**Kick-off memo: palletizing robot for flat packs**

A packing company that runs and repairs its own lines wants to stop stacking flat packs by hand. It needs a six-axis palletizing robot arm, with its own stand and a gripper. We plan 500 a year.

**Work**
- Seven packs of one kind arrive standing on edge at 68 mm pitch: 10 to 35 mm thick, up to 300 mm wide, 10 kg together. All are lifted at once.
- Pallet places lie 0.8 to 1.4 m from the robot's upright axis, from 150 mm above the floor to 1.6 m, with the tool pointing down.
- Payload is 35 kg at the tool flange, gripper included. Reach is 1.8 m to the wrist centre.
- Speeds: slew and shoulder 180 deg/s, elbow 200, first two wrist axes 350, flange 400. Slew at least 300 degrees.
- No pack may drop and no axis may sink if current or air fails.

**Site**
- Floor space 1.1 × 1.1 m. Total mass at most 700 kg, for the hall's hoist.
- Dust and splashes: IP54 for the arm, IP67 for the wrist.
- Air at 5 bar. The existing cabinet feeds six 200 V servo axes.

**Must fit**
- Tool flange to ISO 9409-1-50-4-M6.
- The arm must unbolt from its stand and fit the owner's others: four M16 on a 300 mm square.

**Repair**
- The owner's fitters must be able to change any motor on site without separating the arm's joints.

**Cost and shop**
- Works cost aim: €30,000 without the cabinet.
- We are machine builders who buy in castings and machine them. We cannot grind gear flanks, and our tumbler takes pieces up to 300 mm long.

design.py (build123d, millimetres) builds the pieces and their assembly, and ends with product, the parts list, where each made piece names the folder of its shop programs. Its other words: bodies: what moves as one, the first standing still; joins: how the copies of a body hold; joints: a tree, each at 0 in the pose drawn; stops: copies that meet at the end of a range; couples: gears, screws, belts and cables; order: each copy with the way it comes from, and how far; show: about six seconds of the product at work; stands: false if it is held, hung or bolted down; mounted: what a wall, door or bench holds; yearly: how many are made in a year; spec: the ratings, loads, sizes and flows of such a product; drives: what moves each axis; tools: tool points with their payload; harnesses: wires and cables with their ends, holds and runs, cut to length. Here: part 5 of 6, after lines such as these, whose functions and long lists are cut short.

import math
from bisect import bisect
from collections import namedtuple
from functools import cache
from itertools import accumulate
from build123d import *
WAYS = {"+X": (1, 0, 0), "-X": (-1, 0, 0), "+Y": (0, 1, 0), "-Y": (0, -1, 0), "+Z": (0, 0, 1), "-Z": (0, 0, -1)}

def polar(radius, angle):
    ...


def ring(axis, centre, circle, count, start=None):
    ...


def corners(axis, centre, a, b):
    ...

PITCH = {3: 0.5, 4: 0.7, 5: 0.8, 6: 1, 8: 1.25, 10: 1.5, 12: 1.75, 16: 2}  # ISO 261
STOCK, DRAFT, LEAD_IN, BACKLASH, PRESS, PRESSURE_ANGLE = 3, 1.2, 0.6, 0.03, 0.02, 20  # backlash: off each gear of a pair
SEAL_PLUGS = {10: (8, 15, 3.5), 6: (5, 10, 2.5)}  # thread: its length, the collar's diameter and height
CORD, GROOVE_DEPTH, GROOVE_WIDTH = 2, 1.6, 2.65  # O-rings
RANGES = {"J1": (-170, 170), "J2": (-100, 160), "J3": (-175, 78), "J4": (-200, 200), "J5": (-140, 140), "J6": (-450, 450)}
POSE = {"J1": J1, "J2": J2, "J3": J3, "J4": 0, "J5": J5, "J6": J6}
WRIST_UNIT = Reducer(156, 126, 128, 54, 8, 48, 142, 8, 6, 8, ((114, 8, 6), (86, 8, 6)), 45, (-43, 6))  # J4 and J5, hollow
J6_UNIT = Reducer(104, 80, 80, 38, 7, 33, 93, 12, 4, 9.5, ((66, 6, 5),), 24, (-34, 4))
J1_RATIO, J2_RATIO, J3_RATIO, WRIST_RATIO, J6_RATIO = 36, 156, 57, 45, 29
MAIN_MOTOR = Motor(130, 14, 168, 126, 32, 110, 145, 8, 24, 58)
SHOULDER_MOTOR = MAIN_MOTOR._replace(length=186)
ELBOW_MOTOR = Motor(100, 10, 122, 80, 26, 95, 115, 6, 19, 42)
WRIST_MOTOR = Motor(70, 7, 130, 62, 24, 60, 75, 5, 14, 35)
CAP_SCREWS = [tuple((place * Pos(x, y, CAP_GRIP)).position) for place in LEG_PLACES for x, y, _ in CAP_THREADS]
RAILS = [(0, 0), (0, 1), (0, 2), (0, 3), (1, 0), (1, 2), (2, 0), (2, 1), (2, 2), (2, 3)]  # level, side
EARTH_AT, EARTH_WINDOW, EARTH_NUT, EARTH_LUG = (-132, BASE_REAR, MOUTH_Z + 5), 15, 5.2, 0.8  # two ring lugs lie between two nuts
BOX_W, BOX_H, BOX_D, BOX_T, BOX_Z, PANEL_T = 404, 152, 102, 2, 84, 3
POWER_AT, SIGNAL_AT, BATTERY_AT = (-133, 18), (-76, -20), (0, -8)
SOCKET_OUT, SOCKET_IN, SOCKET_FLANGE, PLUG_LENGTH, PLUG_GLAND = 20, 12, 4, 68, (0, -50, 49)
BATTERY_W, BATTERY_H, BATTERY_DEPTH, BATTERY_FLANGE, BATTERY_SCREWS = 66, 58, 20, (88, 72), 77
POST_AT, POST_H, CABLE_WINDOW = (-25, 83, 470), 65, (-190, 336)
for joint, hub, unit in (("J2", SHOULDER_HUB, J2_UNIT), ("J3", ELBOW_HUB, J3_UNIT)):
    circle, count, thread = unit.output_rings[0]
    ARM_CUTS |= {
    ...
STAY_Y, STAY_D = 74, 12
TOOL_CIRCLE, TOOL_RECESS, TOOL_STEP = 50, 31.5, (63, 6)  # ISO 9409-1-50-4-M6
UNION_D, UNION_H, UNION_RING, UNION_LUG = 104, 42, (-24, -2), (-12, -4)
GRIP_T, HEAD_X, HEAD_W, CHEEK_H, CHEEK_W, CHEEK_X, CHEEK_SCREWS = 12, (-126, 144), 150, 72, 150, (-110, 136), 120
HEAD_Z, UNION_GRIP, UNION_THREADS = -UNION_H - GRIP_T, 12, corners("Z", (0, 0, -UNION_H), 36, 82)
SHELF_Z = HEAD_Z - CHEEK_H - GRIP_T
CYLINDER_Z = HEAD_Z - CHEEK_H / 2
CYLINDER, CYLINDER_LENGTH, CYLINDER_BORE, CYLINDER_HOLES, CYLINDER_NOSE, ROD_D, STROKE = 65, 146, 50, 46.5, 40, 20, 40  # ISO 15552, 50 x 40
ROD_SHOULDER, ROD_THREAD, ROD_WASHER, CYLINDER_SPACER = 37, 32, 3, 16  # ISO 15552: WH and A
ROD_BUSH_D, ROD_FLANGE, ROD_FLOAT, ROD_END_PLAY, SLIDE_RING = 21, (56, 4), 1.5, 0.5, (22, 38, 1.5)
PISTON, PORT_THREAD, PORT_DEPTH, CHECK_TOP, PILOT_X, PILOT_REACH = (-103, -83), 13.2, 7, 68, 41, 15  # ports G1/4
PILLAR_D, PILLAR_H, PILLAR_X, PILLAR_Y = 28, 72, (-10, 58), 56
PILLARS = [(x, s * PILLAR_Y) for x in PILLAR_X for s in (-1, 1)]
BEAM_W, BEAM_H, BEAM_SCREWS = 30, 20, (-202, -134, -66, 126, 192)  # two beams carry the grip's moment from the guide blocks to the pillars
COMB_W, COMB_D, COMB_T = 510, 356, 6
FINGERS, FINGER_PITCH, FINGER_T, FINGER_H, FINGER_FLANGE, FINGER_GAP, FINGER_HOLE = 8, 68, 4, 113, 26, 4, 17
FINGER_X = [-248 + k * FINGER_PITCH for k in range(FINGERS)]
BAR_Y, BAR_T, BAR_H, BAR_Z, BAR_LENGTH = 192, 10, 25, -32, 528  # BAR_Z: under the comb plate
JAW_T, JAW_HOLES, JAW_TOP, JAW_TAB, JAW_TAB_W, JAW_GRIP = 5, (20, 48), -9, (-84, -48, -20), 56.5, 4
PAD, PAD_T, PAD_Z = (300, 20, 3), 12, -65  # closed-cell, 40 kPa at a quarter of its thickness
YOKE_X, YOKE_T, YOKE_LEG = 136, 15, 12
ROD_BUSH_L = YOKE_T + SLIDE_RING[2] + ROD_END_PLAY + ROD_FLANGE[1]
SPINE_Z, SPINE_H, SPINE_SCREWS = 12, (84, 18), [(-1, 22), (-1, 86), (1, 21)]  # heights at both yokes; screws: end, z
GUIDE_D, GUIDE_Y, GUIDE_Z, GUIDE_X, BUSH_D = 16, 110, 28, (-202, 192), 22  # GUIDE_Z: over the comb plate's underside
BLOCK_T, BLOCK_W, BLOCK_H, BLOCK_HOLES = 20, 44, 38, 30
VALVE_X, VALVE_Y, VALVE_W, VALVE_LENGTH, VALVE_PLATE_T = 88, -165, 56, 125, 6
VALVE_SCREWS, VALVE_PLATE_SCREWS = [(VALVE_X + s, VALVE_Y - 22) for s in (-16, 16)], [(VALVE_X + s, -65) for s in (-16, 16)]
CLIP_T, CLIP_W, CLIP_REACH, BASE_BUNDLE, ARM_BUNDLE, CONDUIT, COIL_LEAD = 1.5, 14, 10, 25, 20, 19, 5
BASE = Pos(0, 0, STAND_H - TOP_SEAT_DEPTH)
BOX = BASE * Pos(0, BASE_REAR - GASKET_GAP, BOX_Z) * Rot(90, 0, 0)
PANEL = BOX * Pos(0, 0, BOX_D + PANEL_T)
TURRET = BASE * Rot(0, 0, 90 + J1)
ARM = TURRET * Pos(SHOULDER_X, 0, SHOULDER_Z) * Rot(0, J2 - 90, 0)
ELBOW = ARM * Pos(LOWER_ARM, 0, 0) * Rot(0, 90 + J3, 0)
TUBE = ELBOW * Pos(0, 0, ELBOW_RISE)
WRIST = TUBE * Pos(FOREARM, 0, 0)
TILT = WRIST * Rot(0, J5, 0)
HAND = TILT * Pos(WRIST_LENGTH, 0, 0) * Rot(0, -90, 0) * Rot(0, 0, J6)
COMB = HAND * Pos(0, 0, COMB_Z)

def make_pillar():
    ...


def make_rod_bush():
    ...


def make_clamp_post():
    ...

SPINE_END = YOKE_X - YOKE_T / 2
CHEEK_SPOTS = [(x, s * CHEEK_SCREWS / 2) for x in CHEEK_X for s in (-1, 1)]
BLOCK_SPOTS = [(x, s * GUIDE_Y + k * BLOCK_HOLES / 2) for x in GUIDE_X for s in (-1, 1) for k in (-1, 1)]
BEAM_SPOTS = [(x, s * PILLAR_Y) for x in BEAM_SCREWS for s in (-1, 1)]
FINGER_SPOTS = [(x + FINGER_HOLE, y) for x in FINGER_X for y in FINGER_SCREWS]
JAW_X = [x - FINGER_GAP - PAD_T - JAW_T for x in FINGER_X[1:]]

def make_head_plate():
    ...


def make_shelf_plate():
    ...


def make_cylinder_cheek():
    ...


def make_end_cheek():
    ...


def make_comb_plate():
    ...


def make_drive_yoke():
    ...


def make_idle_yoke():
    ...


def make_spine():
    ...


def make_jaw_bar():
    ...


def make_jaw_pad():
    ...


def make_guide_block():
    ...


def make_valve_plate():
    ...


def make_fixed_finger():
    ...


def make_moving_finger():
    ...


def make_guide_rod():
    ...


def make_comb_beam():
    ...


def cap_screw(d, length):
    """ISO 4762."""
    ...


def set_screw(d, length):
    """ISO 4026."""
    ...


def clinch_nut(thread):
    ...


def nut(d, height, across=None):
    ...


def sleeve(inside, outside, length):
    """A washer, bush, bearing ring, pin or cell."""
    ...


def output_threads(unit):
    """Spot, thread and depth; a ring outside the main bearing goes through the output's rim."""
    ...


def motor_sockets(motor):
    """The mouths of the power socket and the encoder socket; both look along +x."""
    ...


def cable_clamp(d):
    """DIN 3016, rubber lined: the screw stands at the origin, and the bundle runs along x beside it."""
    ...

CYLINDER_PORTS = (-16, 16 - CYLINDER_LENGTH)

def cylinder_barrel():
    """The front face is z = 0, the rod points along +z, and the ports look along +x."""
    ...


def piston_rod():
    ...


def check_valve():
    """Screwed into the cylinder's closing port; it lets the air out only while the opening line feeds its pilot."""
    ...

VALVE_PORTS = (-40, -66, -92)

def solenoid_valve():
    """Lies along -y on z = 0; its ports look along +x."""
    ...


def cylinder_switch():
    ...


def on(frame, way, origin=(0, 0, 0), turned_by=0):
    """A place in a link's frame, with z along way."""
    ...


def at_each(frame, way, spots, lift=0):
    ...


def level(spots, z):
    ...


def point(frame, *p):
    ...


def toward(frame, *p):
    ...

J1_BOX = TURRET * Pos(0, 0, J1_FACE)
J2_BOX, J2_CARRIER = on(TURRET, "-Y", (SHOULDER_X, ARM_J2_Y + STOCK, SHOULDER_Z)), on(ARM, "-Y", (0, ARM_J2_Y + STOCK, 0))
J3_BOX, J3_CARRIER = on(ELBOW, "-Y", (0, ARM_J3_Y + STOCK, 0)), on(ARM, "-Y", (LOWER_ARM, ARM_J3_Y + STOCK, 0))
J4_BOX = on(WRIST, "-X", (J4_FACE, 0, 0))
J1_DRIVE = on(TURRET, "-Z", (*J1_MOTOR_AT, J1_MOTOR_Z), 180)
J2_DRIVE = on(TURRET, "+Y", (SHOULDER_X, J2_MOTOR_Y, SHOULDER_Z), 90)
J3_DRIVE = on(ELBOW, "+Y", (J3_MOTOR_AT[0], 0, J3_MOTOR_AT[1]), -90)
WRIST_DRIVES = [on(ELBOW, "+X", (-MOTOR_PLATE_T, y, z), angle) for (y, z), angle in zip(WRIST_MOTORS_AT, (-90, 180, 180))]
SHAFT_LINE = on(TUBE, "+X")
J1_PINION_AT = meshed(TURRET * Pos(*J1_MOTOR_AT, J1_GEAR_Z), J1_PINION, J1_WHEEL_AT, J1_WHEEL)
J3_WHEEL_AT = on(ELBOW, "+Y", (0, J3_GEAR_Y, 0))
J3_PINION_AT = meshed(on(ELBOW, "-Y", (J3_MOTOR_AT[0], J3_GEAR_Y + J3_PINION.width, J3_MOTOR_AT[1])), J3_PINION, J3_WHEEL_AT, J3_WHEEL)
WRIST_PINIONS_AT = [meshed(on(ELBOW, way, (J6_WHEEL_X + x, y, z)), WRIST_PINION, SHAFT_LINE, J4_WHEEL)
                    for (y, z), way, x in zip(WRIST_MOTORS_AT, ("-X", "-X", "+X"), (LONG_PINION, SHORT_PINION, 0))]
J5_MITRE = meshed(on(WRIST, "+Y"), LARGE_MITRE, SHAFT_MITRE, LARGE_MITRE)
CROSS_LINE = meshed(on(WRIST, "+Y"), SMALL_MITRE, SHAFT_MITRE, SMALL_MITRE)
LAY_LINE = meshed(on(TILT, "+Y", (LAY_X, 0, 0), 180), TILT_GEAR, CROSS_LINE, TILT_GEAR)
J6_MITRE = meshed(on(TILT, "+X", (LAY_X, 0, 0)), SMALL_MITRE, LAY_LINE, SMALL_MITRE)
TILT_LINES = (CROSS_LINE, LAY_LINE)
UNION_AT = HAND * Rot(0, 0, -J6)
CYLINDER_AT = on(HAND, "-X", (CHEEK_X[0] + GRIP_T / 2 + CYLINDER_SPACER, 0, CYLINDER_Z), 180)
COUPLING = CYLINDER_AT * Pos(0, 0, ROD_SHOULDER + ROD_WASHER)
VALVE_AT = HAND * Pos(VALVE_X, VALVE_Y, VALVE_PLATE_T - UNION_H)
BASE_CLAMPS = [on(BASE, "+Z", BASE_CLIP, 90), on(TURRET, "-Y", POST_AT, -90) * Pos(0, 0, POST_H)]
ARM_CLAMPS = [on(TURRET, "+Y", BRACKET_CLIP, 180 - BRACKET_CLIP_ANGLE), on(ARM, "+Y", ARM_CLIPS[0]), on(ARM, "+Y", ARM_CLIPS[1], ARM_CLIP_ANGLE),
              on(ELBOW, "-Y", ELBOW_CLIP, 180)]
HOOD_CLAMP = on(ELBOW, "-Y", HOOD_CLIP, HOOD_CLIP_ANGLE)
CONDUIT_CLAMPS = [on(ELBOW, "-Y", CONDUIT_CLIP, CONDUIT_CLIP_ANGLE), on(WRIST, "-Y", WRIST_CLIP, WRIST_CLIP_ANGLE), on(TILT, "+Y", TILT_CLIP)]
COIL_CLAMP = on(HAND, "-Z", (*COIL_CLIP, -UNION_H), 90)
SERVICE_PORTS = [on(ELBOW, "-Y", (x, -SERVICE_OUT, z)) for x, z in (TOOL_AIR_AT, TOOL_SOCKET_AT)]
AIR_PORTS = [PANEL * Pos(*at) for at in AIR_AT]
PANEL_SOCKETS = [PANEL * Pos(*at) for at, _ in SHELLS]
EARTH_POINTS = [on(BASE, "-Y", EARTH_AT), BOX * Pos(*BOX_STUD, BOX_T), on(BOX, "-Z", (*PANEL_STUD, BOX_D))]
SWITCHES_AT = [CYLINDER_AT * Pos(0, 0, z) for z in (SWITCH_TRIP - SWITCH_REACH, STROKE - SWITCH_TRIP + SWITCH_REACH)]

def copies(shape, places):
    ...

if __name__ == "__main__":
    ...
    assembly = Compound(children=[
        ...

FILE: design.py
        on(UNION_AT, "-Z", (0, STAY_Y, UNION_LUG[0])) * cap_screw(6, 80),  # Stay screw-1
        HAND * Pos(0, 0, HEAD_Z) * make_head_plate(),  # Head plate-1
        *copies(cap_screw(6, 20), at_each(HAND, "-Z", ring("Z", (0, 0, -UNION_GRIP), TOOL_CIRCLE, 4))),  # Tool screw
        *copies(cap_screw(6, 25), at_each(HAND, "-Z", UNION_THREADS, GRIP_T)),  # Gripper screw
        on(HAND, "+X", (CHEEK_X[0] - GRIP_T / 2, 0, CYLINDER_Z)) * make_cylinder_cheek(),  # Cylinder cheek-1
        on(HAND, "+X", (CHEEK_X[1] - GRIP_T / 2, 0, CYLINDER_Z)) * make_end_cheek(),  # End cheek-1
        *copies(cap_screw(6, 25), at_each(HAND, "+Z", level(CHEEK_SPOTS, -UNION_H))),  # Head screw
        HAND * Pos(0, 0, SHELF_Z) * make_shelf_plate(),  # Shelf plate-1
        *copies(cap_screw(6, 25), at_each(HAND, "-Z", level(CHEEK_SPOTS, SHELF_Z))),  # Shelf screw
        *copies(make_pillar(), [COMB * Pos(x, y, COMB_T + BEAM_H) for x, y in PILLARS]),  # Pillar
        *copies(cap_screw(8, 25), at_each(HAND, "+Z", level(PILLARS, SHELF_Z + GRIP_T))),  # Pillar top screw
        *copies(cap_screw(8, 40), at_each(COMB, "-Z", level(PILLARS, 0))),  # Pillar foot screw
        COMB * make_comb_plate(),  # Comb plate-1
        *copies(make_comb_beam(), [COMB * Pos(0, s * PILLAR_Y, COMB_T) for s in (-1, 1)]),  # Comb beam
        *copies(cap_screw(6, 20), at_each(COMB, "-Z", level(BEAM_SPOTS, 0))),  # Beam screw
        *copies(make_fixed_finger(), [COMB * Pos(x, 0, 0) for x in FINGER_X]),  # Fixed finger
        *copies(clinch_nut(4), at_each(COMB, "-Z", level(FINGER_SPOTS, -FINGER_T))),  # Finger nut
        *copies(cap_screw(4, 14), at_each(COMB, "+Z", level(FINGER_SPOTS, COMB_T))),  # Finger screw
        *copies(make_guide_block(), at_each(COMB, "+X", [(x - BLOCK_T / 2, s * GUIDE_Y, COMB_T + BLOCK_H / 2) for x in GUIDE_X for s in (-1, 1)])),  # Guide block
        *copies(cap_screw(6, 16), at_each(COMB, "-Z", level(BLOCK_SPOTS, 0))),  # Block screw
        *copies(make_guide_rod(), at_each(COMB, "+X", [(GUIDE_X[0] - BLOCK_T / 2, s * GUIDE_Y, GUIDE_Z) for s in (-1, 1)])),  # Guide rod
        *copies(set_screw(6, 8), [COMB * Pos(x, s * GUIDE_Y, GUIDE_Z + GUIDE_D / 2 + 8) for x in GUIDE_X for s in (-1, 1)]),  # Rod set screw
        CYLINDER_AT * cylinder_barrel(),  # Cylinder barrel-1
        *copies(cylinder_switch(), SWITCHES_AT),  # Cylinder switch
        CYLINDER_AT * check_valve(),  # Check valve-1
        CYLINDER_AT * piston_rod(),  # Piston rod-1
        *copies(sleeve(8.4, 15, CYLINDER_SPACER), at_each(CYLINDER_AT, "+Z", corners("Z", (0, 0, 0), CYLINDER_HOLES, CYLINDER_HOLES))),  # Cylinder spacer
        *copies(cap_screw(8, 40), at_each(CYLINDER_AT, "+Z", corners("Z", (0, 0, CYLINDER_SPACER + GRIP_T), CYLINDER_HOLES, CYLINDER_HOLES))),  # Cylinder screw
        CYLINDER_AT * Pos(0, 0, ROD_SHOULDER) * sleeve(17, 50, ROD_WASHER),  # Rod washer-1
        COUPLING * make_rod_bush(),  # Rod bush-1
        COUPLING * Pos(0, 0, ROD_END_PLAY + YOKE_T) * sleeve(*SLIDE_RING),  # Slide ring-1
        COUPLING * Pos(0, 0, ROD_BUSH_L) * nut(16, 8),  # Rod nut-1
        on(COMB, "-Y", (0, GRIP_T / 2, 0)) * make_spine(),  # Spine-1
        *copies(cap_screw(6, 30), [on(COMB, "+X" if end > 0 else "-X", (end * (SPINE_END + YOKE_T), 0, z)) for end, z in SPINE_SCREWS]),  # Spine screw
        on(COMB, "+X", (-YOKE_X - YOKE_T / 2, 0, 0)) * make_drive_yoke(),  # Drive yoke-1
        on(COMB, "+X", (YOKE_X - YOKE_T / 2, 0, 0)) * make_idle_yoke(),  # Idle yoke-1
        *copies(sleeve(GUIDE_D + 0.08, BUSH_D + 2 * PRESS, GUIDE_D), at_each(COMB, "+X", [(k * YOKE_X - GUIDE_D / 2, s * GUIDE_Y, GUIDE_Z) for k in (-1, 1)
                for s in (-1, 1)])),  # Guide bush
        on(COMB, "-Y", (0, -BAR_Y, BAR_Z)) * make_jaw_bar(),  # Jaw bar-1
        on(COMB, "+Y", (0, BAR_Y, BAR_Z)) * make_jaw_bar(),  # Jaw bar-2
        *copies(cap_screw(6, 20), [on(COMB, way, (k * YOKE_X, s * (BAR_Y + BAR_T), BAR_Z)) for way, s in (("-Y", -1), ("+Y", 1)) for k in (-1, 1)]),  # Bar screw
        *copies(make_moving_finger(), [COMB * Pos(x, 0, 0) for x in JAW_X]),  # Moving finger
        *copies(make_jaw_pad(), at_each(COMB, "+X", [(x + JAW_T, 0, PAD_Z) for x in JAW_X])),  # Jaw pad
        *copies(clinch_nut(6), [on(COMB, way, (x + hole, s * (BAR_Y - JAW_T), BAR_Z)) for x in JAW_X for way, s in (("+Y", -1), ("-Y", 1))
                for hole in JAW_HOLES]),  # Jaw nut
        *copies(cap_screw(6, 16), [on(COMB, way, (x + hole, s * (BAR_Y + JAW_GRIP), BAR_Z)) for way, s in (("-Y", -1), ("+Y", 1)) for x in JAW_X
                for hole in JAW_HOLES]),  # Jaw screw
        HAND * Pos(0, 0, -UNION_H) * make_valve_plate(),  # Valve plate-1
        *copies(cap_screw(6, 16), at_each(HAND, "+Z", level(VALVE_PLATE_SCREWS, VALVE_PLATE_T - UNION_H))),  # Valve plate screw
        VALVE_AT * solenoid_valve(),  # Solenoid valve-1
        *copies(cap_screw(6, 16), at_each(HAND, "-Z", level(VALVE_SCREWS, -UNION_H))),  # Valve screw
        COIL_CLAMP * cable_clamp(COIL_LEAD),  # Coil lead clamp-1
        COIL_CLAMP * Pos(0, 0, 2 * CLIP_T) * cap_screw(6, 10),  # Coil clamp screw-1
        *copies(cable_clamp(BASE_BUNDLE), BASE_CLAMPS),  # Base clamp
        *copies(cable_clamp(ARM_BUNDLE), ARM_CLAMPS),  # Arm clamp
        HOOD_CLAMP * cable_clamp(CONDUIT),  # Hood clamp-1
        *copies(cable_clamp(CONDUIT), CONDUIT_CLAMPS),  # Conduit clamp
        *copies(cap_screw(6, 12), [at * Pos(0, 0, 2 * CLIP_T) for at in BASE_CLAMPS[:1] + ARM_CLAMPS[1:] + [HOOD_CLAMP] + CONDUIT_CLAMPS[:2]]),  # Clamp screw
        ARM_CLAMPS[0] * Pos(0, 0, 2 * CLIP_T) * cap_screw(6, 10),  # Bracket clamp screw-1
        on(TURRET, "-Y", POST_AT) * make_clamp_post(),  # Clamp post-1
        BASE_CLAMPS[1] * Pos(0, 0, 2 * CLIP_T) * cap_screw(6, 80),  # Post screw-1
        CONDUIT_CLAMPS[2] * Pos(0, 0, 2 * CLIP_T) * cap_screw(6, 20),  # Tilt clamp screw-1
    ])

# ---------------------------------------------------------------- the product
YELLOW, WHITE, IVORY, GREY, BLACK, RED, DARK = "#e8c22c paint", "#e4e1de paint", "#d9d0c2 paint", "#3d3f3c paint", "#1c1d21 paint", "#d8303c plastic", "blackened steel"
STEEL, SHEET, LIGHT_SHEET, ALUMINIUM, CAST_ALUMINIUM = "mild steel S235", "steel DC01", "aluminium 5052-H32", "aluminium 6061-T6", "aluminium A356"
ALLOY_STEEL, TOUGH_STEEL, CASE_STEEL = "alloy steel 42CrMo4", "structural steel S355", "case-hardening steel 16MnCr5"
EXTRUDED, ANODISED = "aluminium 6063-T6", "dark grey anodised"
MAIN_NAME = "AC servo motor 200 V 2.5 kW 12 N m, 0.6 N m/A, to 5000 rpm, IP67, with 90 V brake and absolute encoder"
SHOULDER_NAME = "AC servo motor 200 V 3 kW 14.3 N m, 0.6 N m/A, to 5000 rpm, IP67, with 90 V brake and absolute encoder"
ELBOW_NAME = "AC servo motor 200 V 1.5 kW 5.7 N m, 0.5 N m/A, to 6000 rpm, IP67, with 90 V brake and absolute encoder"
WRIST_NAME = "AC servo motor 200 V 750 W 2.4 N m, 0.5 N m/A, to 6000 rpm, IP67, with 90 V brake and absolute encoder"
J1_NAME = f"hollow cycloidal reducer with main bearings, size 100, {J1_RATIO}:1, 980 N m"
J2_NAME = f"cycloidal reducer with main bearings, size 160, {J2_RATIO}:1, 1568 N m"
J3_NAME = f"cycloidal reducer with main bearings, size 80, {J3_RATIO}:1, 784 N m"
J45_NAME = f"hollow cycloidal reducer with crossed roller bearing, {WRIST_RATIO}:1, 200 N m"
J6_NAME = f"cycloidal reducer with crossed roller bearing, {J6_RATIO}:1, 78 N m"
UNION_NAME = "rotary union with slip ring for ISO 9409-1-50, 1 air way and 8 contacts, 30 V 1 A"

CYLINDER_NAME = "pneumatic cylinder ISO 15552, 50 x 40, with two reed switches and a push-in tee"
KEY_NAME = "parallel key DIN 6885 A 4 x 4 x 10"


def made(folder, material, finish, **more):
    return {"folder": folder, "material": material, "finish": finish, **more}


def screw(name):
    return {"bought": name, "finish": DARK}


def unit(name, finish, grams, material="steel C45", **more):
    return {"bought": name, "finish": finish, "grams": grams, "material": material, **more}


def thread(d, start, end, pitch=None, male=False):
    return {"male": male, "d": d, "pitch": pitch or PITCH[d], "from": start, "to": end}


def shell_thread(shell, male=True):
    return [thread(shell.d, (0, 0, SOCKET_OUT), (0, 0, 8), 1.5, male)]


def socket_threads(shell):
    return shell_thread(shell) + [thread(3, (x, y, z), (x, y, z - SOCKET_FLANGE)) for x, y, z in corners("Z", (0, 0, -PANEL_T), shell.holes, shell.holes)]


def port_thread(male):
    return thread(PORT_THREAD, (CYLINDER / 2, 0, CYLINDER_PORTS[0]), (CYLINDER / 2 - PORT_DEPTH - (not male), 0, CYLINDER_PORTS[0]), 1.337, male)


def sealing_plug(d, grams):
    length = SEAL_PLUGS[d][0]
    return unit(f"collar screw plug M{d} x {length} with captive NBR sealing ring", DARK, grams, threads=[thread(d, (0, 0, 0), (0, 0, -length), male=True)])


def locating_pin(d, length, grams):
    return unit(f"hardened locating pin with diamond head, {d} x {length}, shank n6", "steel", grams, "bearing steel 100Cr6")


def carrier(name, reducer, grams):
    return unit(name, DARK, grams, threads=[thread(d, (x, y, 0), (x, y, depth)) for (x, y, _), d, depth in output_threads(reducer)])


def bearing(number):
    return unit(f"ball bearing {number}-2RS C3", "steel", {6806: 12, 6817: 135}[number], "bearing steel 100Cr6") if number in (6806, 6817) else {"bought": f"BEARING {number}"}


def seal(seat):
    return {"bought": f"ORING {seat - 2 * GROOVE_DEPTH:g}x{CORD}", "material": "rubber NBR"}


def clamp(d):
    return unit(f"rubber-lined cable clamp DIN 3016, {d} mm", DARK, d)


def every(name, last, first=1):
    return [f"{name}-{k}" for k in range(first, last + 1)]


def hinge(name, base, moves, place, axis=(0, 0, 1)):
    joint = {"name": name, "type": "hinge", "on": base, "moves": moves, "at": point(place, 0, 0, 0), "axis": toward(place, *axis)}
    return joint | ({"range": [end - POSE[name] for end in RANGES[name]]} if name in RANGES else {})


def spins(name, base, place):
    return hinge(name, base, name, place)


def geared(follows, drive, ratio, follower, driver, **more):
    return {"follows": follows, "drive": drive, "ratio": ratio, "between": [follower, driver], **more}


def servo_drive(joint, kind, k, rated, peak, speed):
    return {"joint": joint, "by": [f"{kind} stator-{k}", f"{kind} rotor-{k}"], "rated": rated, "peak": peak, "speed": speed, "brake": True}


def pairs(firsts, seconds, how):
    """Joins copy with copy, or each copy with one."""
    return [[a, b, how] for a, b in zip(firsts, [seconds] * len(firsts) if isinstance(seconds, str) else seconds)]


def put(frame, way, travel, *names):
    return {"put": list(names), "from": toward(frame, *WAYS[way]), "travel": travel}


def steer(frame, moves, *names):
    """Goes in by several straight moves (way, travel), counted from its place outward."""
    return {"put": list(names), "path": [[travel * v for v in toward(frame, *WAYS.get(way, way))] for way, travel in moves]}


def group(name, first, *more):
    return {"group": name, "steps": [{"put": [first] if isinstance(first, str) else first}, *more]}


def rings(number, k=1):
    return [f"Bearing {number} inner-{k}", f"Bearing {number} outer-{k}"]


def servo(name, kind, k, place, *more):
    """A motor with its O-ring, and what goes on its shaft."""
    return group(name, [f"{kind} {part}-{k}" for part in ("stator", "rotor", "brake", "encoder")], put(place, "+Z", 70, f"{kind} O-ring-{k}"), *more)


def rails_of(side):
    return [f"Rail-{k + 1}" for k, rail in enumerate(RAILS) if rail[1] == side]


PEDESTAL_STEPS = [
    {"put": ["Floor plate-1"]},
    put(BASE, "+Z", 30, *every("Leg", 4)),
    put(BASE, "+Z", 560, "Brace-1"),
    put(BASE, "+Z", 560, *every("Half brace", 2)),
    *[put(BASE, way, 120, *rails_of(side)) for side, way in enumerate(("-Y", "+X", "+Y", "-X"))],
    put(BASE, "-Y", 80, "Post-1", "Post-3"),
    put(BASE, "+Y", 80, "Post-2", "Post-4"),
    put(BASE, "+Z", 30, *every("Leg cap", 4)),
    put(BASE, "+Z", 30, *every("Leg shim", 4)),
    put(BASE, "+Z", 30, "Top plate-1"),
    put(BASE, "+Z", 50, *every("Top plate screw", len(CAP_SCREWS))),
    put(BASE, "+Z", 30, *every("Anchor stud", 4), *every("Levelling nut", 4), "Foot dowel-1", "Foot diamond pin-1"),
    put(BASE, "+Z", 50, *every("Levelling screw", 4), *every("Anchor washer", 4)),
    put(BASE, "+Z", 40, *every("Anchor nut", 4)),
]
BASE_STEPS = [
    group("centre gear", "J1 reducer input-1", put(J1_BOX, "+Z", 50, "J1 wheel-1"), put(J1_BOX, "+Z", 20, *rings(6817))),
    group("J1 reducer", ["J1 reducer case-1", "J1 reducer carrier-1"], put(J1_BOX, "+Z", 80, "J1 O-ring-1"), put(J1_BOX, "+Z", 60, "@centre gear")),
    group("pipe", "Cable pipe-1", put(BASE, "+Z", 180, "Pipe O-ring-1", "Pipe liner-1")),
    group("foot", "Base-1", put(BASE, "+Z", 40, "Stop block-1", "Carrier diamond pin-1"), put(BASE, "+Z", 80, *every("Stop block screw", 4))),
    group("waist", "Turret-1",
          put(TURRET, "-Z", 80, "@J1 reducer"),  # warmed by 50 K, the turret's seat grows 0.12 and takes the bearing's outer ring without force
          put(TURRET, "-Z", 130, *every("J1 case screw", 12), "Stop dog-1"),
          put(TURRET, "-Y", 25, "Stop dog screw-1"),
          put(TURRET, "-Z", 180, "@pipe"),
          put(TURRET, "-Z", 80, "@foot"),
          put(TURRET, "-Z", 200, *every("J1 carrier screw", 9)),
          put(TURRET, "+Z", 30, "J1 lip seal-1")),
    put(BASE, "+Z", 30, "@waist"),
    *[steer(BASE, [("+Z", 50), (way, 320)], f"Foot bolt-{a}", f"Foot bolt-{b}") for way, a, b in (("-X", 1, 4), ("+X", 2, 3))],
    group("connector box", "Connector box-1",
          put(BOX, "+Y", 20, *every("Board standoff", 4)),
          put(BOX, "+Y", 20, "Encoder board-1"),
          put(BOX, "+Y", 20, *every("Board screw", 4)),
          put(BOX, "+Z", 110, *every("Panel spacer", 5)),
          put(BOX, "-Z", 25, *every("Spacer screw", 5), "Bonding stud-1"),
          *[put(BOX, "+Z", 110, name) for name in every("Earth nut", 4, 3)]),
    *[put(BOX, "+Z", 30, name) for name in ("Earth stud-1", *every("Earth nut", 2), "Box gasket-1")],
    put(BOX, "+Z", 20, "@connector box"),
    put(BOX, "+Z", 120, *every("Box screw", 4)),
    put(TURRET, "+Z", 30, "Cable guard-1", "Pipe cover-1"),
    put(TURRET, "+Z", 150, *every("Guard screw", 2), *every("Pipe cover screw", 4)),
    group("J2 reducer", ["J2 reducer case-1", "J2 reducer carrier-1", "J2 reducer input-1"], put(J2_BOX, "+Z", 50, "J2 O-ring-1")),
    put(TURRET, "+Y", 60, "@J2 reducer"),
    put(TURRET, "+Y", 110, *every("J2 case screw", 16)),
    put(TURRET, "+Y", 80, *every("J2 buffer", 2)),
    put(TURRET, "+Y", 80, *every("J2 buffer screw", 2)),
    servo("J2 motor", "Shoulder motor", 1, J2_DRIVE),
    put(J2_DRIVE, "-Z", 80, "@J2 motor"),
    put(J2_DRIVE, "-Z", 50, *every("Main motor screw", 8, 5)),
    put(TURRET, "-Y", 25, *every("Grease plug", 3), *every("Saddle screw", 2), "Lifting eye cap-1"),
    put(TURRET, "+Z", 25, "Grease plug-4"),
]
ARM_STEPS = [
    group("lower arm", "Lower arm-1", put(ARM, "-Y", 110, "Carrier diamond pin-2", "Carrier diamond pin-3"), put(ARM, "+Y", 160, "J2 thrust ring-1", "J3 thrust ring-1"),
          put(ARM, "-Y", 30, *every("J3 buffer", 2)), put(ARM, "-Y", 40, *every("J3 buffer screw", 2))),
    put(ARM, "+Y", 100, "@lower arm"),
    put(ARM, "+Y", 120, *every("J2 carrier screw", 12)),
    put(ARM, "-Y", 25, *every("Arm plug", 2)),
    put(TURRET, "+Y", 20, "Cable bracket-1"),
    put(TURRET, "+Y", 30, *every("Bracket screw", 2)),
    group("J3 reducer", ["J3 reducer case-1", "J3 reducer carrier-1", "J3 reducer input-1"],
          put(J3_BOX, "+Z", 50, "J3 O-ring-1"), put(J3_BOX, "+Z", 40, "J3 wheel-1"), put(J3_WHEEL_AT, "-X", 90, "Gear set screw-2")),
    servo("J3 motor", "Elbow motor", 1, J3_DRIVE, put(J3_DRIVE, "+Z", 40, "J3 pinion-1"), put(J3_PINION_AT, "-X", 50, "Gear set screw-3")),
    group("J4 drive", "J4 shaft-1", put(SHAFT_LINE, "+Z", 10, "Shaft lip seal-1"), put(SHAFT_LINE, "-Z", 30, "Elbow lip seal-1"), put(SHAFT_LINE, "-Z", 30, *rings(6806)),
          put(SHAFT_LINE, "+X", 10, "Wheel key-1"), put(SHAFT_LINE, "-Z", 30, "J4 wheel-1"), put(SHAFT_LINE, "-Z", 20, "Wave spring-1")),
    group("J5 drive", "J5 shaft-1", put(SHAFT_LINE, "-Z", 30, *rings(6804)), put(SHAFT_LINE, "+X", 10, "Wheel key-2"), put(SHAFT_LINE, "-Z", 30, "J5 wheel-1")),
    group("J6 drive", "J6 shaft-1", {"put": every("Guide ring", 2), "in_place": "wound"}, put(SHAFT_LINE, "-Z", 30, "Circlip-1"),
          put(SHAFT_LINE, "-Z", 30, *rings(6901)), put(SHAFT_LINE, "+X", 10, "Wheel key-3"), put(SHAFT_LINE, "-Z", 30, "J6 wheel-1")),
    group("elbow", "Elbow housing-1",
          put(ELBOW, "+Y", 100, "@J3 reducer"),
          put(ELBOW, "+Y", 80, *every("J3 case screw", 12)),
          put(ELBOW, "-Y", 60, "@J3 motor"),
          put(ELBOW, "-Y", 40, *every("Elbow motor screw", 4), "Grease plug-5", "Grease plug-6"),
          put(ELBOW, "-Y", 90, "Grease plug-7"),
          put(ELBOW, "-X", 20, "Plate dowel-1", "Plate diamond pin-1")),
    put(ELBOW, "-Y", 30, "@elbow"),
    put(ARM, "+Y", 110, *every("J3 carrier screw", 12)),
    put(ARM, "+Y", 20, "Shoulder cover-1", "Elbow hub cover-1"),
    put(ARM, "+Y", 25, *every("Hub cover screw", 14)),
    group("forearm", "Forearm-1", put(ELBOW, "+X", 45, "Seal carrier-1"),
          put(ELBOW, "-Z", 40, "Grease plug-10"), put(ELBOW, "+Z", 40, "Grease plug-11")),
    put(ELBOW, "+X", 20, "@forearm"),
    put(ELBOW, "+X", 40, *every("Forearm screw", 12)),
    put(ELBOW, "+Z", 20, *every("Equipment screw", 3)),
]
WRIST_STEPS = [
    group("J4 reducer", ["Wrist reducer case-1", "Wrist reducer output-1", "J4 reducer input-1"], put(J4_BOX, "+Z", 20, "Wrist O-ring-1")),
    put(ELBOW, "-X", 700, "@J4 drive"),
    put(ELBOW, "+X", 60, "J4 lip seal-1"),  # over a fitting sleeve that covers the key's seat
    put(SHAFT_LINE, "+X", 10, "Front key-1"),
    put(WRIST, "+X", 70, "@J4 reducer"),
    put(WRIST, "+X", 70, *every("J4 case screw", 8)),
    put(ELBOW, "-X", 900, "@J5 drive"),  # its end wears a fitting cap through the J4 shaft's lip seal and the wrist's
    group("sleeve", "Bearing sleeve-1", put(WRIST, "-X", 15, "Wrist lip seal-1"), put(WRIST, "+X", 20, *rings(6004))),
    group("wrist", "Wrist housing-1", put(WRIST, "-X", 180, "@sleeve"), put(WRIST, "-X", 15, "J4 face O-ring-1", "Wrist dowel-1")),
    put(WRIST, "+X", 190, "@wrist"),
    *[steer(J4_BOX, [("-Z", 36), (spot, 80)], name) for name, spot in zip(every("J4 output screw", 8), ring("Z", (0, 0, 0), *WRIST_UNIT.output_rings[0][:2]))],
    steer(WRIST, [("+X", 26), ("-Y", 110)], "Large shim-1"),
    put(WRIST, "+Y", 70, "Front key-2"),
    group("J5 mitre", "Large mitre-1", put(WRIST, "+X", 15, *rings(6901, 2))),
    steer(WRIST, [("+X", 26), ("-Y", 110)], "@J5 mitre"),
    put(WRIST, "-Y", 60, "Large mitre screw-1"),
    put(ELBOW, "-X", 920, "@J6 drive"),
    steer(WRIST, [("+X", 26), ("-Y", 90)], "Small shim-1"),
    put(WRIST, "+Y", 70, "Front key-3"),
    steer(WRIST, [("+X", 26), ("-Y", 90)], "Small mitre-1"),
    put(WRIST, "-Y", 60, "Small mitre screw-1"),
    group("J5 reducer", ["Wrist reducer case-2", "Wrist reducer output-2", "J5 reducer input-1"],
          put(WRIST, "-Y", 40, "Wrist O-ring-2"),
          put(WRIST, "-Y", 30, "Large mitre-2"),
          put(J5_MITRE, "-X", 70, "Large mitre screw-2"),
          put(WRIST, "-Y", 15, *rings(6901, 3)),
          put(WRIST, "+Y", 120, "Cross shaft-1"),
          put(WRIST, "-Y", 30, "Small shim-2"),
          put(CROSS_LINE, "+X", 20, "Cross key-1"),
          put(WRIST, "-Y", 30, "Small mitre-2"),
          put(CROSS_LINE, "-X", 20, "Small mitre screw-2")),
    put(WRIST, "+Y", 70, "@J5 reducer"),
    put(WRIST, "+Y", 70, *every("J5 case screw", 8)),
    group("lay shaft", "Cross shaft-2", put(TILT, "-Y", 35, *rings(6901, 4)), put(TILT, "-Y", 30, "Small shim-3"), put(LAY_LINE, "+X", 20, "Cross key-3")),
    group("J6 reducer", ["J6 reducer case-1", "J6 reducer output-1", "J6 reducer input-1"],
          put(TILT, "-X", 35, "J6 O-ring-1"), put(TILT, "-X", 30, "Small mitre-4"), put(J6_MITRE, "-X", 50, "Small mitre screw-4")),
    group("tilt", "Tilt body-1",
          put(TILT, "+X", 70, "Small mitre-3"),
          put(TILT, "+Y", 140, "@lay shaft"),
          put(LAY_LINE, "-X", 50, "Small mitre screw-3"),
          put(TILT, "+X", 40, "@J6 reducer"),
          put(TILT, "+X", 50, *every("J6 case screw", J6_UNIT.count)),
          put(TILT, "-Y", 35, "J5 face O-ring-1", "Wrist dowel-2", "Vent plug-2", "Vent plug-3")),
    put(TILT, "+Y", 40, "@tilt"),
    put(TILT, "+Y", 30, *every("J5 bonded seal", 8)),
    put(TILT, "+Y", 50, *every("J5 output screw", 8)),
    *[put(TILT, "+Y", 40, *rings(6001, k)) for k in (1, 2)],
    *[steer(line, [("+X", 6), ("+Z", 30)], key) for key, line in zip(("Cross key-2", "Cross key-4"), TILT_LINES)],
    put(TILT, "+Y", 30, *every("Keeper washer", 4)),
    put(TILT, "+Y", 30, *every("Keeper screw", 4)),
    *[put(TILT, "+Y", 30, gear) for gear in every("Tilt gear", 2)],
    put(TILT, "+Y", 20, *every("Gear washer", 2), "Tilt gasket-1"),
    put(TILT, "+Y", 25, *every("Gear screw", 2)),
    put(TILT, "+Y", 15, "Tilt cover-1"),
    put(TILT, "+Y", 25, *every("Tilt cover screw", 8), "Conduit clamp-3", "Vent plug-4", "Vent plug-5"),
    put(TILT, "+Y", 30, "Tilt clamp screw-1"),
    group("wrist cover", "Wrist cover-1", put(WRIST, "+Y", 15, "Wrist O-ring-3"), put(WRIST, "-Y", 20, "Grease plug-9", "Vent plug-1")),
    put(WRIST, "-Y", 20, "@wrist cover"),
    put(WRIST, "-Y", 25, *every("Wrist cover screw", 5)),
    put(WRIST, "-Y", 20, "Conduit clamp-2"),
    put(WRIST, "-Y", 25, "Clamp screw-7"),
    group("flange", "Tool flange-1", put(TILT, "-X", 15, "Flange dowel-1")),
    put(TILT, "+X", 15, "@flange"),
    put(TILT, "+X", 25, *every("Flange screw", 6), "Tool diamond pin-1"),
    *[servo(f"J{k + 4} motor", "Wrist motor", k + 1, drive) for k, drive in enumerate(WRIST_DRIVES)],
    group("wrist motors", "Motor plate-1",
          *[put(ELBOW, "-X", 50, f"@J{k} motor") for k in (4, 5, 6)],
          put(ELBOW, "-X", 30, *every("Wrist motor screw", 12), "Grease plug-8"),
          put(ELBOW, "+X", 35, "J4 pinion-1", *every("Wrist pinion", 2)),
          *[put(at, "-X", 9, screw) for at, screw in zip(WRIST_PINIONS_AT, every("Pinion set screw", 3))]),
    put(ELBOW, "-X", 60, "@wrist motors"),
    put(ELBOW, "-X", 180, *every("Motor plate screw", 7)),
    steer(ELBOW, [("-X", 30), ("+Y", 90)], "Motor plate screw-8"),
    put(ELBOW, "-Y", 20, "Conduit clamp-1"),
    put(ELBOW, "-Y", 25, "Clamp screw-6"),
    group("service plate", "Service plate-1", put(ELBOW, "-Y", 25, "Air port-3"), put(ELBOW, "+Y", 20, "Port nut-3")),
    put(ELBOW, "-Y", 100, "@service plate"),
    put(ELBOW, "-Y", 25, *every("Service plate screw", 2)),
]
CLAMP_STEPS = [  # the harness is drawn in first, from the base; its clamps close round it at marked lengths, those of J1 with that axis at 0
    put(ELBOW, "+Y", 22, "Tool socket-1"),
    put(ELBOW, "-Y", 20, "Port nut-4"),
    group("harness anchor", "Harness anchor-1", put(BASE, "+Z", 20, "Base clamp-1"), put(BASE, "+Z", 50, "Clamp screw-1")),
    put(BOX, "+Z", 180, "@harness anchor"),
    put(BOX, "+Z", 120, *every("Harness anchor screw", 2)),
    put(TURRET, "+Z", 20, "Pipe grommet-1"),
    *[put(TURRET, "-Y", 100, name) for name in ("Clamp post-1", "Base clamp-2", "Post screw-1")],
    servo("J1 motor", "Main motor", 1, J1_DRIVE, put(J1_DRIVE, "+Z", 50, "J1 pinion-1"), put(J1_PINION_AT, "-X", 25, "Gear set screw-1")),
    put(J1_DRIVE, "-Z", 90, "@J1 motor"),
    put(J1_DRIVE, "-Z", 230, *every("Main motor screw", 4)),
    put(ARM, "+Y", 20, *every("Arm clamp", 3)),
    put(ARM, "+Y", 25, "Bracket clamp screw-1", "Clamp screw-2", "Clamp screw-3"),
    put(ELBOW, "-Y", 100, "Arm clamp-4"),
    put(ELBOW, "-Y", 100, "Clamp screw-4"),
    *[steer(ELBOW, [("-Y", 25), ("-X", 120)], name) for name in ("Hood clamp-1", "Clamp screw-5")],
]
GRIPPER_STEPS = [
    put(HAND, "-Z", 20, "Union stay-1"),
    put(HAND, "-Z", 20, "Union rotor-1", "Union stator-1"),
    put(HAND, "-Z", 90, "Stay screw-1", "Tool dowel-1", *every("Tool screw", 4)),
    group("gripper head", "Head plate-1",
          put(HAND, "-Z", 20, "Cylinder cheek-1", "End cheek-1"),
          put(HAND, "+Z", 35, *every("Head screw", 4), "Valve plate-1"),
          put(HAND, "+Z", 25, *every("Valve plate screw", 2), "Solenoid valve-1"),
          put(HAND, "-Z", 25, *every("Valve screw", 2), "Coil lead clamp-1"),
          put(HAND, "-Z", 25, "Coil clamp screw-1")),
    put(HAND, "-Z", 20, "@gripper head"),
    put(HAND, "-Z", 80, *every("Gripper screw", 4)),
    steer(HAND, [("+X", 60), ("-Z", 90)], "Cylinder barrel-1", "Piston rod-1", *every("Cylinder switch", 2)),
    put(CYLINDER_AT, "+X", 60, "Check valve-1"),
    put(CYLINDER_AT, "-X", 70, "Cylinder spacer-1", "Cylinder spacer-4"),
    put(CYLINDER_AT, "+X", 70, "Cylinder spacer-2", "Cylinder spacer-3"),
    put(HAND, "-X", 50, *every("Cylinder screw", 4), "Rod washer-1"),
    group("drive yoke", "Drive yoke-1", put(HAND, "-X", 25, "Guide bush-1", "Guide bush-2")),
    group("idle yoke", "Idle yoke-1", put(HAND, "-X", 25, "Guide bush-3", "Guide bush-4")),
    group("shelf", "Shelf plate-1", put(HAND, "-Z", 20, *every("Pillar", 4)), put(HAND, "+Z", 35, *every("Pillar top screw", 4))),
    put(HAND, "-Z", 20, "@shelf"),
    put(HAND, "-Z", 130, *every("Shelf screw", 4)),
    *[group(f"finger {k}", f"Fixed finger-{k}", put(HAND, "-Z", 120, *every("Finger nut", 4 * k, 4 * k - 3))) for k in range(1, FINGERS + 1)],
    *[group(f"jaw {k}", f"Moving finger-{k}", put(HAND, "+Y", 15, *every("Jaw nut", 4 * k - 2, 4 * k - 3)), put(HAND, "-Y", 15, *every("Jaw nut", 4 * k, 4 * k - 1)),
            put(HAND, "+X", 60, f"Jaw pad-{k}")) for k in range(1, FINGERS)],
    group("comb", "Comb plate-1",
          put(HAND, "+Z", 20, *every("Guide block", 4), *every("Comb beam", 2)),
          put(HAND, "-Z", 30, *every("Block screw", 8), *every("Beam screw", len(BEAM_SPOTS))),
          *[put(HAND, "-Z", 120, f"@finger {k}") for k in range(1, FINGERS + 1)],
          put(HAND, "+Z", 20, *every("Finger screw", 32)),
          put(HAND, "+Z", 70, "@drive yoke"),
          put(HAND, "+Z", 70, "@idle yoke"),
          put(HAND, "+Z", 110, "Spine-1"),
          put(HAND, "+X", 400, *every("Guide rod", 2), "Spine screw-3"),
          put(HAND, "-X", 40, "Spine screw-1", "Spine screw-2"),
          put(HAND, "+Z", 20, *every("Rod set screw", 4)),
          put(HAND, "-Y", 20, "Jaw bar-1"),
          put(HAND, "+Y", 20, "Jaw bar-2"),
          put(HAND, "-Y", 30, "Bar screw-1", "Bar screw-2"),
          put(HAND, "+Y", 30, "Bar screw-3", "Bar screw-4"),
          *[put(HAND, "-Z", 120, f"@jaw {k}") for k in range(1, FINGERS)],
          put(HAND, "-Y", 20, *every("Jaw screw", 14)),
          put(HAND, "+Y", 20, *every("Jaw screw", 28, 15))),
    steer(HAND, [("-X", 36), ("-Z", 80)], "@comb"),
    put(HAND, "-Z", 140, *every("Pillar foot screw", 4)),
    *[put(HAND, "-X", 35, name) for name in ("Slide ring-1", "Rod bush-1", "Rod nut-1")],
]
COVER_STEPS = [
    put(ELBOW, "-X", 230, "Hood-1"),
    steer(ELBOW, [("+X", 35), ("+Z", 80)], "Hood screw-1", "Hood screw-3"),
    steer(ELBOW, [("+X", 35), ("-Y", 80)], "Hood screw-2", "Chin screw-1"),
    group("panel", "Connector panel-1",
          put(BOX, "+Z", 30, *every("User socket", 2), "Air port-1", "Air port-2", "Battery holder-1"),
          put(BOX, "+Z", 30, *every("Socket screw", 8), "Bonding stud-2"),
          *[put(BOX, "-Z", 25, name) for name in every("Earth nut", 6, 5)],
          put(BOX, "-Z", 20, "Port nut-1", "Port nut-2"),
          put(BOX, "+Z", 20, *every("Cell", 4)),
          put(BOX, "+Z", 20, "Battery lid-1"),
          put(BOX, "+Z", 20, *every("Battery screw", 2)),
          put(BOX, "-Z", 30, "Power socket-1", "Signal socket-1"),  # they hang on the harness, before the open box
          put(BOX, "+Z", 30, *every("Harness socket screw", 8))),
    put(BOX, "+Z", 20, "Panel gasket-1"),
    put(BOX, "+Z", 40, "@panel"),
    put(BOX, "+Z", 30, *every("Panel screw", 5), "Power plug-1", "Cable plug-1", "Air plug-1"),
]

# ---------------------------------------------------------------- wiring
# The controller stands in a cabinet of its own; its stop circuit cuts the amplifiers and drops the brakes.
# 200 V three-phase from six amplifiers, through the power socket, each with its earth. The motors generate 181 V at their top speeds;
# at the joints' rated torques, with a fifth lost in the gearing, J1 takes 16 A, J2 21 A, J3 11.5 A, and J4 to J6 4.7 A at most.
# Their fine-stranded cores have thin PTFE insulation, and bear these currents all at once in the bundle.
# The main earth goes to a stud in the base, and straps bond the connector box and its panel to it.
# 90 V for the six brakes, 0.4 A each, from the brake outputs, through the power socket.
# 5 V 1.2 A and six serial pairs, through the signal socket to the encoder board, and on by one screened cable to each encoder.
# The screens' drain wires join on the board, and go to the panel's earth stud and the signal lead's screen.
# 6 V from four cells, fused and regulated to below the 5 V rail, feeds the encoders only while that rail is off: 6 x 35 uA, 16 months. The controller reads the cells' voltage.
# 24 V 0.5 A, two outputs and three inputs, through the signal socket, tool socket and slip ring to the valve's coils, its pressure switch and two reed switches.
# The work is held when, after CLOSE, AIR is on and both OPENED and EMPTY are off; the switches do not count the parts.
# Air at 5 bar, through the first air port, the elbow's port and the rotary union to the valve and the cylinder.
# Without current the valve stays as it is, and without air the check valve keeps the jaws pressed shut.
MOTORS = [("Main motor", 1, J1_DRIVE, MAIN_MOTOR), ("Shoulder motor", 1, J2_DRIVE, SHOULDER_MOTOR), ("Elbow motor", 1, J3_DRIVE, ELBOW_MOTOR),
          *[("Wrist motor", k + 1, drive, WRIST_MOTOR) for k, drive in enumerate(WRIST_DRIVES)]]
LEADS = {"Main motor": ("M23 6", "M12 8", 4, 16), "Shoulder motor": ("M23 6", "M12 8", 6, 21), "Elbow motor": ("M17 6", "M12 8", 2.5, 11.5),
         "Wrist motor": ("M17 6", "M12 8", 0.75, 4.7)}  # sealed power plug, sealed encoder plug, mm2, amps
PLUG_EXITS = {3: ((-1, 0, 0), (-1, 0, 0)), 4: ((-1, 0, 0), (0, -1, 0)), 5: ((-1, 0, -1), (-1, 0, -3)), 6: ((-1, 0, -2), (0, 0, -1))}  # the plugs under the hood are angled
TOOL_NETS = [("CLOSE", "white"), ("+24V", "brown"), ("OPEN", "green"), ("OPENED", "yellow"), ("EMPTY", "grey"), ("AIR", "pink"), ("0V", "blue"),
             ("+24V", "red")]  # M12 pins 1 to 8, IEC 61076-2-101
TOOL_CABLE, BACKUP_AMPS = "8x0.14 robot cable", 0.000035
HOSE = {"kind": "blue PU hose 6x4", "d": 6}


def lead_end(name, by, frame, at, out, **more):
    return {"on": name, "by": by, "at": point(frame, *at), "out": toward(frame, *WAYS.get(out, out)), **more}


def harness_socket(name, by, panel, place, depth, **more):
    """A socket that is crimped to the harness on the bench, and screwed into its panel from behind."""
    return lead_end(panel, by, place, (0, 0, -depth), "-Z", drawn=name, **more)


def earth_lug(stud, layer, out):
    """On the stud of the base, the box or the panel."""
    place = EARTH_POINTS[stud]
    return lead_end(("Earth stud-1", *every("Bonding stud", 2))[stud], "ring M6", place, (0, 0, EARTH_NUT + layer * EARTH_LUG), out, row=toward(place, 0, 0, 1))


def held(name, place, d, **more):
    return {"by": name, "at": point(place, 0, d / 2 + CLIP_REACH, d / 2 + 2 * CLIP_T), "along": toward(place, 1, 0, 0), **more}


def breakout(frame, at, along):
    return {"at": point(frame, *at), "along": toward(frame, *along)}


def run(start, length, frame, way, finish, cover=None):
    via = [start, length, *[point(frame, *p) for p in way], finish]
    return {"via": via, "cover": cover} if cover else via


def hose(start, finish):
    return HOSE | {"from": start, "to": finish}


def union_port(name, by, frame, angle, z):
    return lead_end(name, by, frame, (*polar(UNION_D / 2, angle), z), (*polar(1, angle), 0))


def floor_lead(name, start, length, way, cable):
    """Hangs from the panel, and goes on to the cabinet."""
    outside = {"by": "open", "at": list(way[-1]), "out": list((Vector(way[-2]) - Vector(way[-1])).normalized())}
    return {"name": name, "ends": {"robot": start, "cabinet": outside}, "runs": [run("robot", length, Pos(), way[:-1], "cabinet")],
            "cables": [cable | {"from": "robot", "to": "cabinet"}]}


ARM_HARNESS = {
    "name": "Arm", "after": "Service plate screw-1",
    "ends": {
        "power": harness_socket("Power socket-1", "M40 37", "Connector panel-1", PANEL_SOCKETS[0], SOCKET_IN),
        "signal": harness_socket("Signal socket-1", "M23 26", "Connector panel-1", PANEL_SOCKETS[1], SOCKET_IN),
        "air in": lead_end("Air port-1", "fitting", AIR_PORTS[0], (0, 0, -13), "-Z"),
        "air out": lead_end("Air port-3", "fitting", SERVICE_PORTS[0], (0, 0, -13), "-Z"),
        "tool": harness_socket("Tool socket-1", "M12 8", "Service plate-1", SERVICE_PORTS[1], 13),
        "earth": earth_lug(0, 0, (-1, 1, 0)),
        "screens": earth_lug(2, 1, "+X"),
        "board": {"board": "Encoder board-1", "ref": "J7"}},
    "holds": {
        **{name: held(f"Base clamp-{k + 1}", BASE_CLAMPS[k], BASE_BUNDLE, after=closed) for k, (name, closed) in enumerate((("base", "@harness anchor"), ("turret", "Post screw-1")))},
        **{name: held(f"Arm clamp-{k + 1}", ARM_CLAMPS[k], ARM_BUNDLE, after=f"Clamp screw-{k + 1}" if k else "Bracket clamp screw-1")
           for k, name in enumerate(("bracket", "arm foot", "arm head", "elbow"))},
        "hood": held("Hood clamp-1", HOOD_CLAMP, CONDUIT, after="Clamp screw-5"),
        "fork": breakout(BASE, (SIGNAL_AT[0], -292, BOX_Z + SIGNAL_AT[1]), (0, 1, 0))},
    "runs": [
        run("power", 250, BASE, [(-85, -255, 80)], "base", "sleeve"),
        run("power", 175, BASE, [(-168, -280, 122)], "earth"),
        run("fork", 180, BASE, [(-45, -255, 55)], "base"),
        run("signal", 32, BASE, [], "fork"),
        run("fork", 260, BASE, [(-30, -268, 50), (80, -272, 66)], "board", "twisted"),
        run("fork", 110, BASE, [(-120, -300, 40)], "screens"),
        run("air in", 245, BASE, [(70, -255, 100)], "base"),
        # Over J1 the cores lie loose and greased in their sleeve, so that each twists on its own
        run("base", 610, BASE, [(0, -50, 35), (0, 0, 90), (0, 0, 200), (0, 0, 330)], "turret", "sleeve"),
        run("turret", 365, TURRET, [(-45, -8, 530), (-170, -45, 495), (-205, -95, 468)], "motor 1", "sleeve"),
        run("turret", 330, TURRET, [(-35, -8, 535), (-140, -45, 520), (-170, -92, 504)], "encoder 1"),
        run("turret", 355, TURRET, [(24, -18, 512), (52, -42, 460), (76, -70, 356), (125, -86, 345)], "motor 2", "sleeve"),
        run("turret", 365, TURRET, [(26, -26, 520), (62, -58, 465), (80, -100, 380), (125, -123, 372)], "encoder 2"),
        run("turret", 880, TURRET, [(-58, 0, 535), (-135, 0, 460), (-185, 40, 345), (-190, 130, 336), (-170, 260, 290), (-70, 328, 245)], "bracket", "sleeve"),
        run("bracket", 595, TURRET, [(110, 335, 400), (190, 335, 520), (130, 325, 630)], "arm foot", "sleeve"),
        run("arm foot", 500, ARM, [(290, 285, 0), (345, 235, 0), (425, 208, 0), (505, 220, 0), (570, 255, 20)], "arm head", "sleeve"),
        run("arm head", 600, ARM, [(690, 225, -85), (730, 170, -165), (745, 80, -190), (712, 5, -145)], "elbow", "grey sleeve"),
        run("elbow", 175, ELBOW, [(-22, -22, 10)], "hood", "sleeve"),
        run("elbow", 90, ELBOW, [(18, -24, 0)], "tool"),
        run("elbow", 100, ELBOW, [(26, -18, -22)], "air out"),
        run("hood", 160, ELBOW, [(-150, -55, 62)], "motor 3", "sleeve"),
        run("hood", 215, ELBOW, [(-165, -75, 40)], "encoder 3"),
        run("hood", 160, ELBOW, [(-170, 22, 48)], "motor 4", "sleeve"),
        run("hood", 120, ELBOW, [(-145, 5, 68)], "encoder 4"),
        run("hood", 285, ELBOW, [(-175, -70, 55), (-174, -134, 110)], "motor 5", "sleeve"),
        run("hood", 240, ELBOW, [(-165, -60, 64), (-173, -112, 115)], "encoder 5"),
        run("hood", 220, ELBOW, [(-158, -50, 42), (-158, -115, 50)], "motor 6", "sleeve"),
        run("hood", 165, ELBOW, [(-150, -70, 50)], "encoder 6")],
    "wires": [["PE", "power.37", "earth.1", "6 mm2 green-yellow flex"], ["+5V", "signal.1", "board.1", "AWG22 red", 1.2], ["GND", "signal.2", "board.2", "AWG22 black", 1.2],
              ["CELLS", "signal.23", "board.15", "AWG26 violet"], ["SCREEN>PE", "board.16", "screens.1", "AWG22 grey"], ["SCREEN>PE", "signal.24", "screens.1", "AWG22 grey"]],
    "cables": [hose("air in", "air out") | {"kind": "black PU hose 6x4"},
                {"kind": TOOL_CABLE, "from": "signal", "to": "tool",
                "cores": [[net, str(15 + k), str(1 + k), colour, 0.5] for k, (net, colour) in enumerate(TOOL_NETS)]}],
}
for axis, (kind, number, drive, motor) in enumerate(MOTORS, 1):
    power_plug, encoder_plug, mm2, amps = LEADS[kind]
    ARM_HARNESS["ends"] |= {
        f"motor {axis}": lead_end(f"{kind} stator-{number}", power_plug, drive, motor_sockets(motor)[0], "+X", keyed="by length and label"),
        f"encoder {axis}": lead_end(f"{kind} encoder-{number}", encoder_plug, drive, motor_sockets(motor)[1], "+X", keyed="by length and label"),
        f"board {axis}": {"board": "Encoder board-1", "ref": f"J{axis}", "keyed": "by label"}}
    for end, way in zip(("motor", "encoder"), PLUG_EXITS.get(axis, ())):
        ARM_HARNESS["ends"][f"{end} {axis}"]["exit"] = toward(ELBOW, *way)
    ARM_HARNESS["runs"].append(run(f"board {axis}", 145 + 20 * axis, BASE, [(30 + 11 * axis, -250, 78)], "base"))
    cores = [(net, f"{mm2} mm2 {colour} PTFE flex 600 V", load) for net, colour, load in (("U", "red", amps), ("V", "white", amps), ("W", "black", amps), ("PE", "green-yellow", 0))]
    cores += [(net, f"0.25 mm2 {colour} flex", 0.4) for net, colour in (("BKP", "yellow"), ("BKM", "grey"))]
    ARM_HARNESS["wires"] += [[f"J{axis}{net}", f"power.{6 * axis - 6 + k}", f"motor {axis}.{k}", size, load] for k, (net, size, load) in enumerate(cores, 1)]
    ARM_HARNESS["wires"] += [[f"SD{axis}{line}", f"signal.{2 * axis + k}", f"board.{2 * axis + k}", f"AWG26 {colour}"] for k, line, colour in ((1, "P", "green"), (2, "N", "yellow"))]
    ARM_HARNESS["cables"].append({"kind": "6x0.14 screened robot cable", "from": f"board {axis}", "to": f"encoder {axis}", "cores": [
        [net, str(k), str(k), colour, load] for k, (net, colour, load) in enumerate((("+5V", "brown 0.25 mm2", 0.2), ("GND", "white 0.25 mm2", 0.2), ("VBAT", "pink", BACKUP_AMPS),
                                                                                   (f"SD{axis}P", "green", 0.02), (f"SD{axis}N", "yellow", 0.02), ("SCREEN", "grey drain", 0)), 1)]})
ARM_HARNESS["ends"]["motor 2"]["mm2"] = LEADS["Shoulder motor"][2]  # the largest crimp contacts of that shell
for end in ("motor 1", "encoder 1"):
    ARM_HARNESS["ends"][end]["after"] = "Main motor screw-1"
BATTERY_HARNESS = {
    "name": "Battery", "after": "Service plate screw-1",
    "ends": {"cells": lead_end("Battery holder-1", "lead", PANEL, (BATTERY_AT[0] + 20, BATTERY_AT[1] - 18, 3 - BATTERY_DEPTH), "-Z"), "board": {"board": "Encoder board-1", "ref": "BT1"}},
    "runs": [run("cells", 190, BASE, [], "board", "twisted")],
    "wires": [["BAT", "cells.1", "board.1", "AWG24 red", 6 * BACKUP_AMPS], ["GND", "cells.2", "board.2", "AWG24 black", 6 * BACKUP_AMPS]],
}
EARTH_STRAPS = [{"name": name, "after": "Service plate screw-1", "ends": {"near": near, "far": far}, "runs": [run("near", length, BASE, way, "far")],
                 "wires": [["PE", "near.1", "far.1", "6 mm2 green-yellow flex"]]}
                for name, near, far, length, way in (("Box strap", earth_lug(0, 1, "-X"), earth_lug(1, 0, "+Y"), 55, []),
                                                     ("Panel strap", earth_lug(1, 1, (2, -1, 0)), earth_lug(2, 0, "-Y"), 170, []))]
TOOL_HARNESS = {
    "name": "Dress pack",
    "ends": {"socket": lead_end("Tool socket-1", "M12 8", SERVICE_PORTS[1], (0, 0, 14), "+Z", exit=toward(ELBOW, 1, 0, 1)),
             "port": lead_end("Air port-3", "fitting", SERVICE_PORTS[0], (0, 0, 14), "+Z"),
             "slip ring": union_port("Union stator-1", "M8 8", UNION_AT, 130, sum(UNION_RING) / 2),
             "union": union_port("Union stator-1", "fitting", UNION_AT, 55, sum(UNION_RING) / 2)},
    "holds": {**{name: held(f"Conduit clamp-{k + 1}", CONDUIT_CLAMPS[k], CONDUIT) for k, name in enumerate(("elbow", "wrist", "tilt"))},
              "mouth": breakout(ELBOW, (36, -128, 62), (0, 0, 1))},
    "runs": [run("socket", 75, ELBOW, [], "mouth"), run("port", 150, ELBOW, [(22, -135, -20), (36, -140, 20)], "mouth"),
             run("mouth", 83, ELBOW, [], "elbow", "conduit 14"),
             run("elbow", 750, TUBE, [(115, -122, 25), (260, -95, -25), (430, -85, -60), (580, -92, -25)], "wrist", "conduit 14"),
             run("wrist", 530, WRIST, [(-135, -65, 50), (-115, 20, 72), (-100, 135, 72), (-20, 185, 30)], "tilt", "conduit 14"),
             run("tilt", 254, TILT, [(150, 140, -30), (204, 95, -70)], "slip ring"), run("tilt", 254, TILT, [(150, 140, 25), (204, 85, 55)], "union")],
    "cables": [hose("port", "union"), {"kind": TOOL_CABLE, "from": "socket", "to": "slip ring",
                                      "cores": [[net, str(k), str(k), colour, 0.5] for k, (net, colour) in enumerate(TOOL_NETS, 1)]}],
}
VALVE_ENDS = [lead_end("Solenoid valve-1", "fitting", VALVE_AT, (VALVE_W / 2 + 14, y, VALVE_W / 2), "+X") for y in VALVE_PORTS]
HOSE_ENDS = [union_port("Union rotor-1", "fitting", HAND, 0, 10 - UNION_H),
             lead_end("Cylinder barrel-1", "fitting", CYLINDER_AT, (CYLINDER / 2 + 18, 0, CYLINDER_PORTS[1]), "+X"),
             lead_end("Check valve-1", "fitting", CYLINDER_AT, (CHECK_TOP, 0, CYLINDER_PORTS[0]), "+X")]
HOSE_WAYS = [("Supply hose", 390, [(140, -15, -15), (215, -110, 5), (190, -195, 0)]),
             ("Opening hose", 375, [(185, -225, -30), (175, -185, -90), (70, -130, -92)]),
             ("Closing hose", 550, [(205, -250, -35), (190, -210, -112), (-30, -140, -100)])]
